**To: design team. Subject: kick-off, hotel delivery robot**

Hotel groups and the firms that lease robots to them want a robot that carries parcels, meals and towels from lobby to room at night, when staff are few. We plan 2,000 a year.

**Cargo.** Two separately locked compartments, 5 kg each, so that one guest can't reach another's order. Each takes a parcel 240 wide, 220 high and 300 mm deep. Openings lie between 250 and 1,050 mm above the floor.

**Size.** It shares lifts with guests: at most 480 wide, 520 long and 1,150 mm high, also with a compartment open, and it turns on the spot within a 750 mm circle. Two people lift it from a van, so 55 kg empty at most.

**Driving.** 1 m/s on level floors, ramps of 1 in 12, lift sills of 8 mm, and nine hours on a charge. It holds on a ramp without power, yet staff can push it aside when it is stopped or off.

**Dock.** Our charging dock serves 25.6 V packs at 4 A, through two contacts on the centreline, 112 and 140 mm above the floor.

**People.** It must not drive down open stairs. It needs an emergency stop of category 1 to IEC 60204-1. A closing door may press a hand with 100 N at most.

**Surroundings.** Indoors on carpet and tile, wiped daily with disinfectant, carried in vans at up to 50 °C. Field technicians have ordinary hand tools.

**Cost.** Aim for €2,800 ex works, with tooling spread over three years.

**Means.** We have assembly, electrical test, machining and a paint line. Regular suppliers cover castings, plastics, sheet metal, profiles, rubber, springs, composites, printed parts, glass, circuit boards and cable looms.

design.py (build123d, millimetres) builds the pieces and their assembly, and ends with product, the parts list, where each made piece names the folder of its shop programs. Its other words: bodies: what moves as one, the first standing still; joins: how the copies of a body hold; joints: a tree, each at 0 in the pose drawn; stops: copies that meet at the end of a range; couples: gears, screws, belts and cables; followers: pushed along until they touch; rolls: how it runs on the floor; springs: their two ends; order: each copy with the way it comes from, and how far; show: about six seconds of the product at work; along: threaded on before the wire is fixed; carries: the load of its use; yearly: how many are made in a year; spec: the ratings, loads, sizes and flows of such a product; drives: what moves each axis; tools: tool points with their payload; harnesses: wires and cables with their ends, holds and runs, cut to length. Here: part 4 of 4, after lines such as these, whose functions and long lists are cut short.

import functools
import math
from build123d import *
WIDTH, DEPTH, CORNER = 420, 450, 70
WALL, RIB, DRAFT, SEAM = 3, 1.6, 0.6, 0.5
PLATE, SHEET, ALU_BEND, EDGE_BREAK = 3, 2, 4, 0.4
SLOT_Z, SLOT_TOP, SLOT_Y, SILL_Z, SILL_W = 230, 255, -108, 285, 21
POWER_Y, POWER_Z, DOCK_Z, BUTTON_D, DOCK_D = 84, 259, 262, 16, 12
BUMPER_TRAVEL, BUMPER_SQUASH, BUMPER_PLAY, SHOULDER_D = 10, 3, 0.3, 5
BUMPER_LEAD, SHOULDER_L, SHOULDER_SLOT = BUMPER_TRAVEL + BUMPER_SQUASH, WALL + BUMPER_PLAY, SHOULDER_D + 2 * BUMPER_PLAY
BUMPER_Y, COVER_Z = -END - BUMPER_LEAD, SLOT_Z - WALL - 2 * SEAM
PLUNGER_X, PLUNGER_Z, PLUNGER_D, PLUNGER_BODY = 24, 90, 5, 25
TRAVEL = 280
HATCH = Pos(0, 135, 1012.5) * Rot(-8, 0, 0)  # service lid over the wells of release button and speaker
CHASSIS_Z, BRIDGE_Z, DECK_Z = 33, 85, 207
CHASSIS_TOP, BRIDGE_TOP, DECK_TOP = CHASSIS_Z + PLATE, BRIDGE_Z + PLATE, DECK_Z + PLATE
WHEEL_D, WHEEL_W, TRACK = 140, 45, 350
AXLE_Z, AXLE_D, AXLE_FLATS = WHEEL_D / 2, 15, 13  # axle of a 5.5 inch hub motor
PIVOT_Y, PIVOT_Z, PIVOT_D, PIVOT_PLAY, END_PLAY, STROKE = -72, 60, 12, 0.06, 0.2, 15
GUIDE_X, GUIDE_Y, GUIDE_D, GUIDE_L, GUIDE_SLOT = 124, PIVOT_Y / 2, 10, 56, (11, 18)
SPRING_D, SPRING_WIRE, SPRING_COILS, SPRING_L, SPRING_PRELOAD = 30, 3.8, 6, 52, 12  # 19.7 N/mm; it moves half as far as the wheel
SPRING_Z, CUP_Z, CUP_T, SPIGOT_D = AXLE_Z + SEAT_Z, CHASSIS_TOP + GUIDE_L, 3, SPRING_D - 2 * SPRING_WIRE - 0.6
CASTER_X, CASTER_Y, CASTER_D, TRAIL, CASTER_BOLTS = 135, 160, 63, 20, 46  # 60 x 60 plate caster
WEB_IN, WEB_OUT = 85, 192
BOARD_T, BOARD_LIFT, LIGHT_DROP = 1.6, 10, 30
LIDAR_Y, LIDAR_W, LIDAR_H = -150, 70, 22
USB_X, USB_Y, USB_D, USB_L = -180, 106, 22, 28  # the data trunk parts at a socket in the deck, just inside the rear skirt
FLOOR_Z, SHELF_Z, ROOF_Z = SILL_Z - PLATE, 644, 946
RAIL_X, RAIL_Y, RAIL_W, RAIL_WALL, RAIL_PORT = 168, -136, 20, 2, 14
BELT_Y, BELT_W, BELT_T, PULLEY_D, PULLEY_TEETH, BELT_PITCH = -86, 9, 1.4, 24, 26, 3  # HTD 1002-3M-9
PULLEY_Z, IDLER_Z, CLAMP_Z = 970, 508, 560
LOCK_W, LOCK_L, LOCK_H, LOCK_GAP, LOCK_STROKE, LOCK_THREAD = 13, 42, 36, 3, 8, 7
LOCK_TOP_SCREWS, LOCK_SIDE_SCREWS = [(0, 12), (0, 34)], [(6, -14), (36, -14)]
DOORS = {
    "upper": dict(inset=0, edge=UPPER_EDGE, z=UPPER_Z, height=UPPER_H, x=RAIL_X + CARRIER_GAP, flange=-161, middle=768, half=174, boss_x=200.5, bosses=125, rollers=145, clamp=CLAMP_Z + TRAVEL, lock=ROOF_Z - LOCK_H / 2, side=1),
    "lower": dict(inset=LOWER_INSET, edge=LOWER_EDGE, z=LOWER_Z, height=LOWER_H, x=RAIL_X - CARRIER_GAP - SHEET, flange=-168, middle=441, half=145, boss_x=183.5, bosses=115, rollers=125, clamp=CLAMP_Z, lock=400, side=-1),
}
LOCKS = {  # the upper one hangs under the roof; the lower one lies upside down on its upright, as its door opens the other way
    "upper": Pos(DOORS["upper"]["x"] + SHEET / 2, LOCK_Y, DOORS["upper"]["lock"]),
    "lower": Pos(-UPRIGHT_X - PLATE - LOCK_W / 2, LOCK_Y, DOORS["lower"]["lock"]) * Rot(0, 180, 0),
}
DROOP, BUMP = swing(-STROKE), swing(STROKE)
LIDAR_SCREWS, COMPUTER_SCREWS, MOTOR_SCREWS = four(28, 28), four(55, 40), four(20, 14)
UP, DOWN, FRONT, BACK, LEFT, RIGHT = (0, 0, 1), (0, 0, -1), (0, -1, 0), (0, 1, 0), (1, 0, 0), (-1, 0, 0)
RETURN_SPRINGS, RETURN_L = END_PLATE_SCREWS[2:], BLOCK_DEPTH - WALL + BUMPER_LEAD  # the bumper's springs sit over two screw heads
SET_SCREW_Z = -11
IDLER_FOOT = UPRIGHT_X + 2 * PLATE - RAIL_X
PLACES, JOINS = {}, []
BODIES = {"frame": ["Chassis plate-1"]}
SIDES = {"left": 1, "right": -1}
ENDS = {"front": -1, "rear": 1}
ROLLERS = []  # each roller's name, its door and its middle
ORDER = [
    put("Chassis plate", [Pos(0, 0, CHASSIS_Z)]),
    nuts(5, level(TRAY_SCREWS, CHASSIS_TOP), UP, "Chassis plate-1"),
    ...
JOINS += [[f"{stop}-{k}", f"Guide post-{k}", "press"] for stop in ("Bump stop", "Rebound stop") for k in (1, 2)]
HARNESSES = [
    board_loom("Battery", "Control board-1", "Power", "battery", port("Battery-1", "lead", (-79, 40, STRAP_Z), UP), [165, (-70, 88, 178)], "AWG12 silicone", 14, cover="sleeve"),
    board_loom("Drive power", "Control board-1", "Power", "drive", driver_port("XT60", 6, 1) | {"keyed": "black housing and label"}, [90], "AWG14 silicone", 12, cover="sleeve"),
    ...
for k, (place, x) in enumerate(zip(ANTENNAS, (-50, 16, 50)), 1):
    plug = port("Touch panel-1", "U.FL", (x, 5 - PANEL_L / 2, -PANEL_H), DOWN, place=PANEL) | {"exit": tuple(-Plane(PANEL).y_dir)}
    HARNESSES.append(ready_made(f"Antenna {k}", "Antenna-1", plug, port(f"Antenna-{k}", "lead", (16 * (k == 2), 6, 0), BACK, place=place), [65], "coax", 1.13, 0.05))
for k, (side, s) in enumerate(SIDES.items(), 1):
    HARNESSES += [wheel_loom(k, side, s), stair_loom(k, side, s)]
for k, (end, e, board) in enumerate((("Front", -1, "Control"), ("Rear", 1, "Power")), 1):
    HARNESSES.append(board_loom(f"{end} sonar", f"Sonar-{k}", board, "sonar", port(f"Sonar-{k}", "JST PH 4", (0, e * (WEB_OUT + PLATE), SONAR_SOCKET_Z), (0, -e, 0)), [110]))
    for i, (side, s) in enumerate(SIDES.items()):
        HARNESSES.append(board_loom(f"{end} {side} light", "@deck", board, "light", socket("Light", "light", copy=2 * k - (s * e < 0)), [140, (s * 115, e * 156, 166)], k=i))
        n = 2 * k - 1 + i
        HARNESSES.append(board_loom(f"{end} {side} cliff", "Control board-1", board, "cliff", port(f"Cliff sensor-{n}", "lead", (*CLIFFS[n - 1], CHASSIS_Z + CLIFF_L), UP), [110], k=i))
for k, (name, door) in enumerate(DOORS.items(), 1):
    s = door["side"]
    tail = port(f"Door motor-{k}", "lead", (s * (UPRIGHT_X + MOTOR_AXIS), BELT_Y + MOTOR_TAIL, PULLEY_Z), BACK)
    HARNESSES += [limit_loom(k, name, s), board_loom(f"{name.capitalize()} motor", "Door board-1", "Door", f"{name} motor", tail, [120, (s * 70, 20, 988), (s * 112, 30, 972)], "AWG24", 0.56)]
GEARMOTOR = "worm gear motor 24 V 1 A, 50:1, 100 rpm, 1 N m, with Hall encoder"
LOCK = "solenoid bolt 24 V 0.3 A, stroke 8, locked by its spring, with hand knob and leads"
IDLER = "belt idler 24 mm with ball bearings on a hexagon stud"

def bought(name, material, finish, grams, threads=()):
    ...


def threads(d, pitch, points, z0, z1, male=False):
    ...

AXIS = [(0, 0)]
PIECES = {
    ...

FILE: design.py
    "Stop button": bought("emergency stop switch 16 mm, latching, 2 NC, 24 V 3 A, with leads", "PC", "#c0281e plastic", 25, threads(BUTTON_D, 1, AXIS, 0, -20, True)),
    "Release button": bought("momentary push switch 16 mm, 36 V 2 A, with leads", "stainless steel", "stainless steel", 15, threads(BUTTON_D, 1, AXIS, 0, -20, True)),
    "Power button": bought("latching power switch 16 mm, 36 V 3 A, with leads", "aluminium", "dark grey paint", 15, threads(BUTTON_D, 1, AXIS, 0, -22, True)),
    "Nut M22": bought("panel nut M22 x 1", "brass", "nickel", 4, threads(USB_D, 1, AXIS, 0, 3)),
    "Nut M16": bought("panel nut M16 x 1", "brass", "nickel", 3, threads(BUTTON_D, 1, AXIS, 0, 3)),
    "Nut M12": bought("panel nut M12 x 1", "brass", "nickel", 2, threads(DOCK_D, 1, AXIS, 0, 3)),
    "Door motor": bought(GEARMOTOR, "steel", "zinc steel", 360, threads(4, 0.7, [(v, u) for u, v in MOTOR_SCREWS], 0, -8)),
    "Door motor shaft": bought(GEARMOTOR, "steel", "steel", 20),
    "Door pulley": bought("timing pulley HTD 3M, 26 teeth, D-bore 8, with friction slip hub 0.7 N m", "aluminium", "aluminium", 32, [{"male": False, "d": 4, "pitch": 0.7, "from": [0, 9, SET_SCREW_Z], "to": [0, 3, SET_SCREW_Z]}]),
    "Idler axle": bought(IDLER, "steel", "zinc steel", 22, threads(5, 0.8, AXIS, IDLER_FOOT, IDLER_FOOT + 10)),
    "Idler wheel": bought(IDLER, "aluminium", "aluminium", 20),
    "Door belt": bought("timing belt HTD 1002-3M-9", "rubber", "black rubber", 22),
    "Limit switch": bought("inductive limit sensor 12 V 0.1 W, NPN, 3 mm", "PBT", "#d8a516 plastic", 6),
    "Door lock": bought(LOCK, "steel", "zinc steel", 80, threads(3, 0.5, LOCK_TOP_SCREWS, LOCK_H / 2, LOCK_H / 2 - LOCK_THREAD)),
    "Lock bolt": bought(LOCK, "steel", "nickel", 13),
    "Door buffer": bought("self-adhesive rubber buffer 20 x 15 x 8.5", "rubber", "black rubber", 3),
    "Battery pad": bought("self-adhesive EPDM foam strip 15 x 12", "foam", "black rubber", 4),
    "Guide bush": bought("PTFE-lined flanged plain bush 12 x 14 x 12, ISO 3547", "bronze", "bronze", 5),
    "Pivot shim": bought("shim washer 12 x 18 x 1, DIN 988", "steel", "steel", 1),
    "Pivot clip": {"bought": "DIN6799 10"},
    "Shoulder screw": bought("low-head shoulder screw M4, shoulder 5 x 3.3, hexagon socket", "stainless steel", "stainless steel", 2, threads(4, 0.7, AXIS, 0, -5, True)),
    "Cap screw M6x60": {"bought": "ISO4762 M6x60"},
    "Cable bushing": bought("nylon cable bushing (grommet) for a 30 mm hole", "PA6", "black plastic", 1.5),
    "Small bushing": bought("nylon cable bushing (grommet) for a 16 mm hole", "PA6", "black plastic", 0.7),
    "Tie mount": bought("self-adhesive cable tie mount 18 x 18", "PA6", "white plastic", 0.6),
    "Slot nut": bought("T-slot nut M4 for a 6 mm slot", "steel", "zinc steel", 3, threads(4, 0.7, AXIS, -0.5, -4.4)),
    "Magnet": {"bought": "MAGNET 6x3"},
    "Set screw": {"bought": "ISO4026 M4x6"},
    "Sunk screw": {"bought": "ISO10642 M4x8"},
    "Spacer": bought("hexagon spacer M3 x 30, tapped at both ends", "brass", "nickel", 5, threads(3, 0.5, AXIS, 0, LIGHT_DROP)),
    "Insert": {"bought": "INSERT M4x8"},
    **{name: {"bought": standard + name[len(kind):]} for kind, standard in (("Screw", "ISO7380"), ("Tapping screw", "TAPPING"), ("Standoff", "STANDOFF"), ("Press nut", "CLINCH")) for name in PLACES if name.startswith(kind)},
}


def hinge(body, parent, at, axis=LEFT):
    return {"name": body, "type": "hinge", "on": parent, "moves": body, "at": at, "axis": axis}


JOINTS = [hinge("lidar head", "frame", (0, LIDAR_Y, DECK_TOP + LIDAR_H), UP)]
DRIVES = [{"joint": "lidar head", "by": ["Lidar base-1", "Lidar head-1"], "rated": 0.01, "peak": 0.02, "speed": 3600}]
JOINTS.append({"name": "bumper", "type": "slide", "on": "frame", "moves": "bumper", "at": (0, BUMPER_Y, PLUNGER_Z), "axis": BACK, "range": [0, BUMPER_TRAVEL]})
STOPS = [{"joint": "bumper", "at": at, "between": ["Front skirt-1", stop]} for at, stop in ((0, "Shoulder screw-3"), (BUMPER_TRAVEL, "Bumper buffer-1"))]
COUPLES, FOLLOWERS, SPRINGS = [], [], []
for k, (side, s) in enumerate(SIDES.items(), 1):
    spring, plunger, (x, z) = f"{side} suspension", f"{side} plunger", RETURN_SPRINGS[k - 1]
    SPRINGS += [
        {"copy": f"Suspension spring-{k}", "from": [f"{side} carrier", [s * GUIDE_X, GUIDE_Y, SPRING_Z]], "to": ["frame", [s * GUIDE_X, GUIDE_Y, SPRING_Z + SPRING_L]]},
        {"copy": f"Bumper spring-{k}", "from": ["frame", [x, -WEB_OUT - PLATE, z]], "to": ["bumper", [x, BUMPER_Y + WALL, z]]}]
    FOLLOWERS.append({"joint": plunger, "between": [f"Bumper plunger-{k}", "Front skirt-1"], "toward": -1})
    JOINTS += [
        {"name": plunger, "type": "slide", "on": "frame", "moves": plunger, "at": (s * PLUNGER_X, BUMPER_Y + WALL, PLUNGER_Z), "axis": BACK, "range": [0, BUMPER_TRAVEL]},
        {"name": spring, "type": "hinge", "on": "frame", "moves": f"{side} carrier", "at": (s * GUIDE_X, PIVOT_Y, PIVOT_Z), "axis": LEFT, "range": [DROOP, BUMP]},  # below 0 the wheel follows a dip
        hinge(f"{side} wheel", f"{side} carrier", (s * TRACK / 2, 0, AXLE_Z))]
    STOPS += [{"joint": spring, "at": at, "between": [f"Wheel carrier-{k}", f"{stop}-{k}"]} for at, stop in ((DROOP, "Rebound stop"), (BUMP, "Bump stop"))]
    DRIVES.append({"joint": f"{side} wheel", "by": [f"Hub stator-{k}", f"Hub magnets-{k}"], "rated": 5, "peak": 9, "speed": 980, "brake": True})
    for end, e in ENDS.items():
        JOINTS += [
            hinge(f"{end} {side} fork", "frame", (s * CASTER_X, e * CASTER_Y, BRIDGE_Z - 10), UP),
            hinge(f"{end} {side} caster", f"{end} {side} fork", (s * CASTER_X, e * CASTER_Y + TRAIL, CASTER_D / 2))]
for k, (name, door) in enumerate(DOORS.items(), 1):
    s, slide, lock = door["side"], f"{name} door", f"{name} lock"
    ends, first = sorted((0, -s * TRAVEL)), 1 + 4 * (name == "upper")
    JOINTS += [
        {"name": slide, "type": "slide", "on": "frame", "moves": slide, "at": (0, RAIL_Y, door["middle"]), "axis": UP, "range": ends, "after": {lock: LOCK_STROKE}},
        {"name": lock, "type": "slide", "on": "frame", "moves": lock, "at": tuple(LOCKS[name].position), "axis": BACK, "range": [0, LOCK_STROKE]},
        hinge(f"{name} pulley", "frame", (s * RAIL_X, BELT_Y, PULLEY_Z)),
        hinge(f"{name} idler", "frame", (s * RAIL_X, BELT_Y, IDLER_Z))]
    STOPS += [{"joint": slide, "at": at, "between": [f"Door roller-{first + i}", f"Door buffer-{first + 2 * i}"]} for i, at in enumerate(ends)]
    STOPS += [{"joint": lock, "at": at, "between": [f"Lock bolt-{k}", f"Door lock-{k}"]} for at in (0, LOCK_STROKE)]
    COUPLES += [
        {"follows": f"{name} pulley", "drive": slide, "ratio": -360 / (PULLEY_TEETH * BELT_PITCH), "between": [f"Belt jaw-{k}", f"Door pulley-{k}"],
         "belt": f"Door belt-{k}"},
        {"follows": f"{name} idler", "drive": f"{name} pulley", "between": [f"Idler wheel-{k}", f"Door pulley-{k}"], "belt": f"Door belt-{k}"}]
    DRIVES.append({"joint": slide, "by": [f"Door motor-{k}", f"Door motor shaft-{k}"], "rated": 40, "peak": 40, "speed": 130,  # the bridge's current limit halves the motor's 80 N
                   "brake": True})
    DRIVES.append({"joint": lock, "by": [f"Door lock-{k}", f"Lock bolt-{k}"], "rated": 2, "peak": 2, "speed": 100})  # beyond its spring; the belt bears the door, so the bolt is free
JOINTS += [hinge(*roller) for roller in ROLLERS]
JOINTS.append({"name": "service lid", "type": "slide", "on": "frame", "moves": "service lid", "at": tuple(HATCH.position), "axis": tuple(Plane(HATCH).z_dir), "range": [0, 40], "loose": True})  # two magnets hold it until a finger lifts it

product = {
    "name": "Hotel delivery robot",
    "yearly": 2000,
    "pieces": PIECES,
    "bodies": BODIES,
    "joins": JOINS,
    "joints": JOINTS,
    "stops": STOPS,
    "couples": COUPLES,
    "drives": DRIVES,
    "followers": FOLLOWERS,
    "springs": SPRINGS,
    "rolls": {"along": FRONT, "wheels": [[f"{side} wheel", f"Tyre-{k}"] for k, side in enumerate(SIDES, 1)]
              + [[f"{name} caster", f"Caster wheel-{k}"] for k, name in enumerate((f"{end} {side}" for end in ENDS for side in SIDES), 1)]},
    "tools": [{"on": f"Bay liner-{k}", "at": [0, -20, z + WALL], "payload_kg": 5} for k, z in ((1, SILL_Z), (2, SHELF_Z + SHEET))],
    "carries": [{"on": [f"Bay liner-{k}"], "newtons": 50} for k in (1, 2)],
    "harnesses": HARNESSES,
    "order": ORDER,
    "show": [
        {"light": True, "seconds": 0.3},
        {"move": {"roll": 600, "lidar head": 1440}, "seconds": 1.6},
        {"move": {"upper lock": LOCK_STROKE}, "seconds": 0.2},
        {"move": {"upper door": -TRAVEL}, "seconds": 2.2},
        {"move": {"lower lock": LOCK_STROKE}, "seconds": 0.2},
        {"move": {"upper door": 0, "lower door": TRAVEL}, "seconds": 2.2},
        {"move": {"lower door": 0}, "seconds": 2.2},
        {"move": {"upper lock": 0, "lower lock": 0}, "seconds": 0.2},
        {"move": {"roll": 0, "lidar head": 2880}, "seconds": 1.6},
    ],
    "spec": {"size": [WIDTH, DEPTH + BUMPER_LEAD, 1020], "grams": 47000, "volts": 25.6, "watts": 40, "run_hours": 9},
}
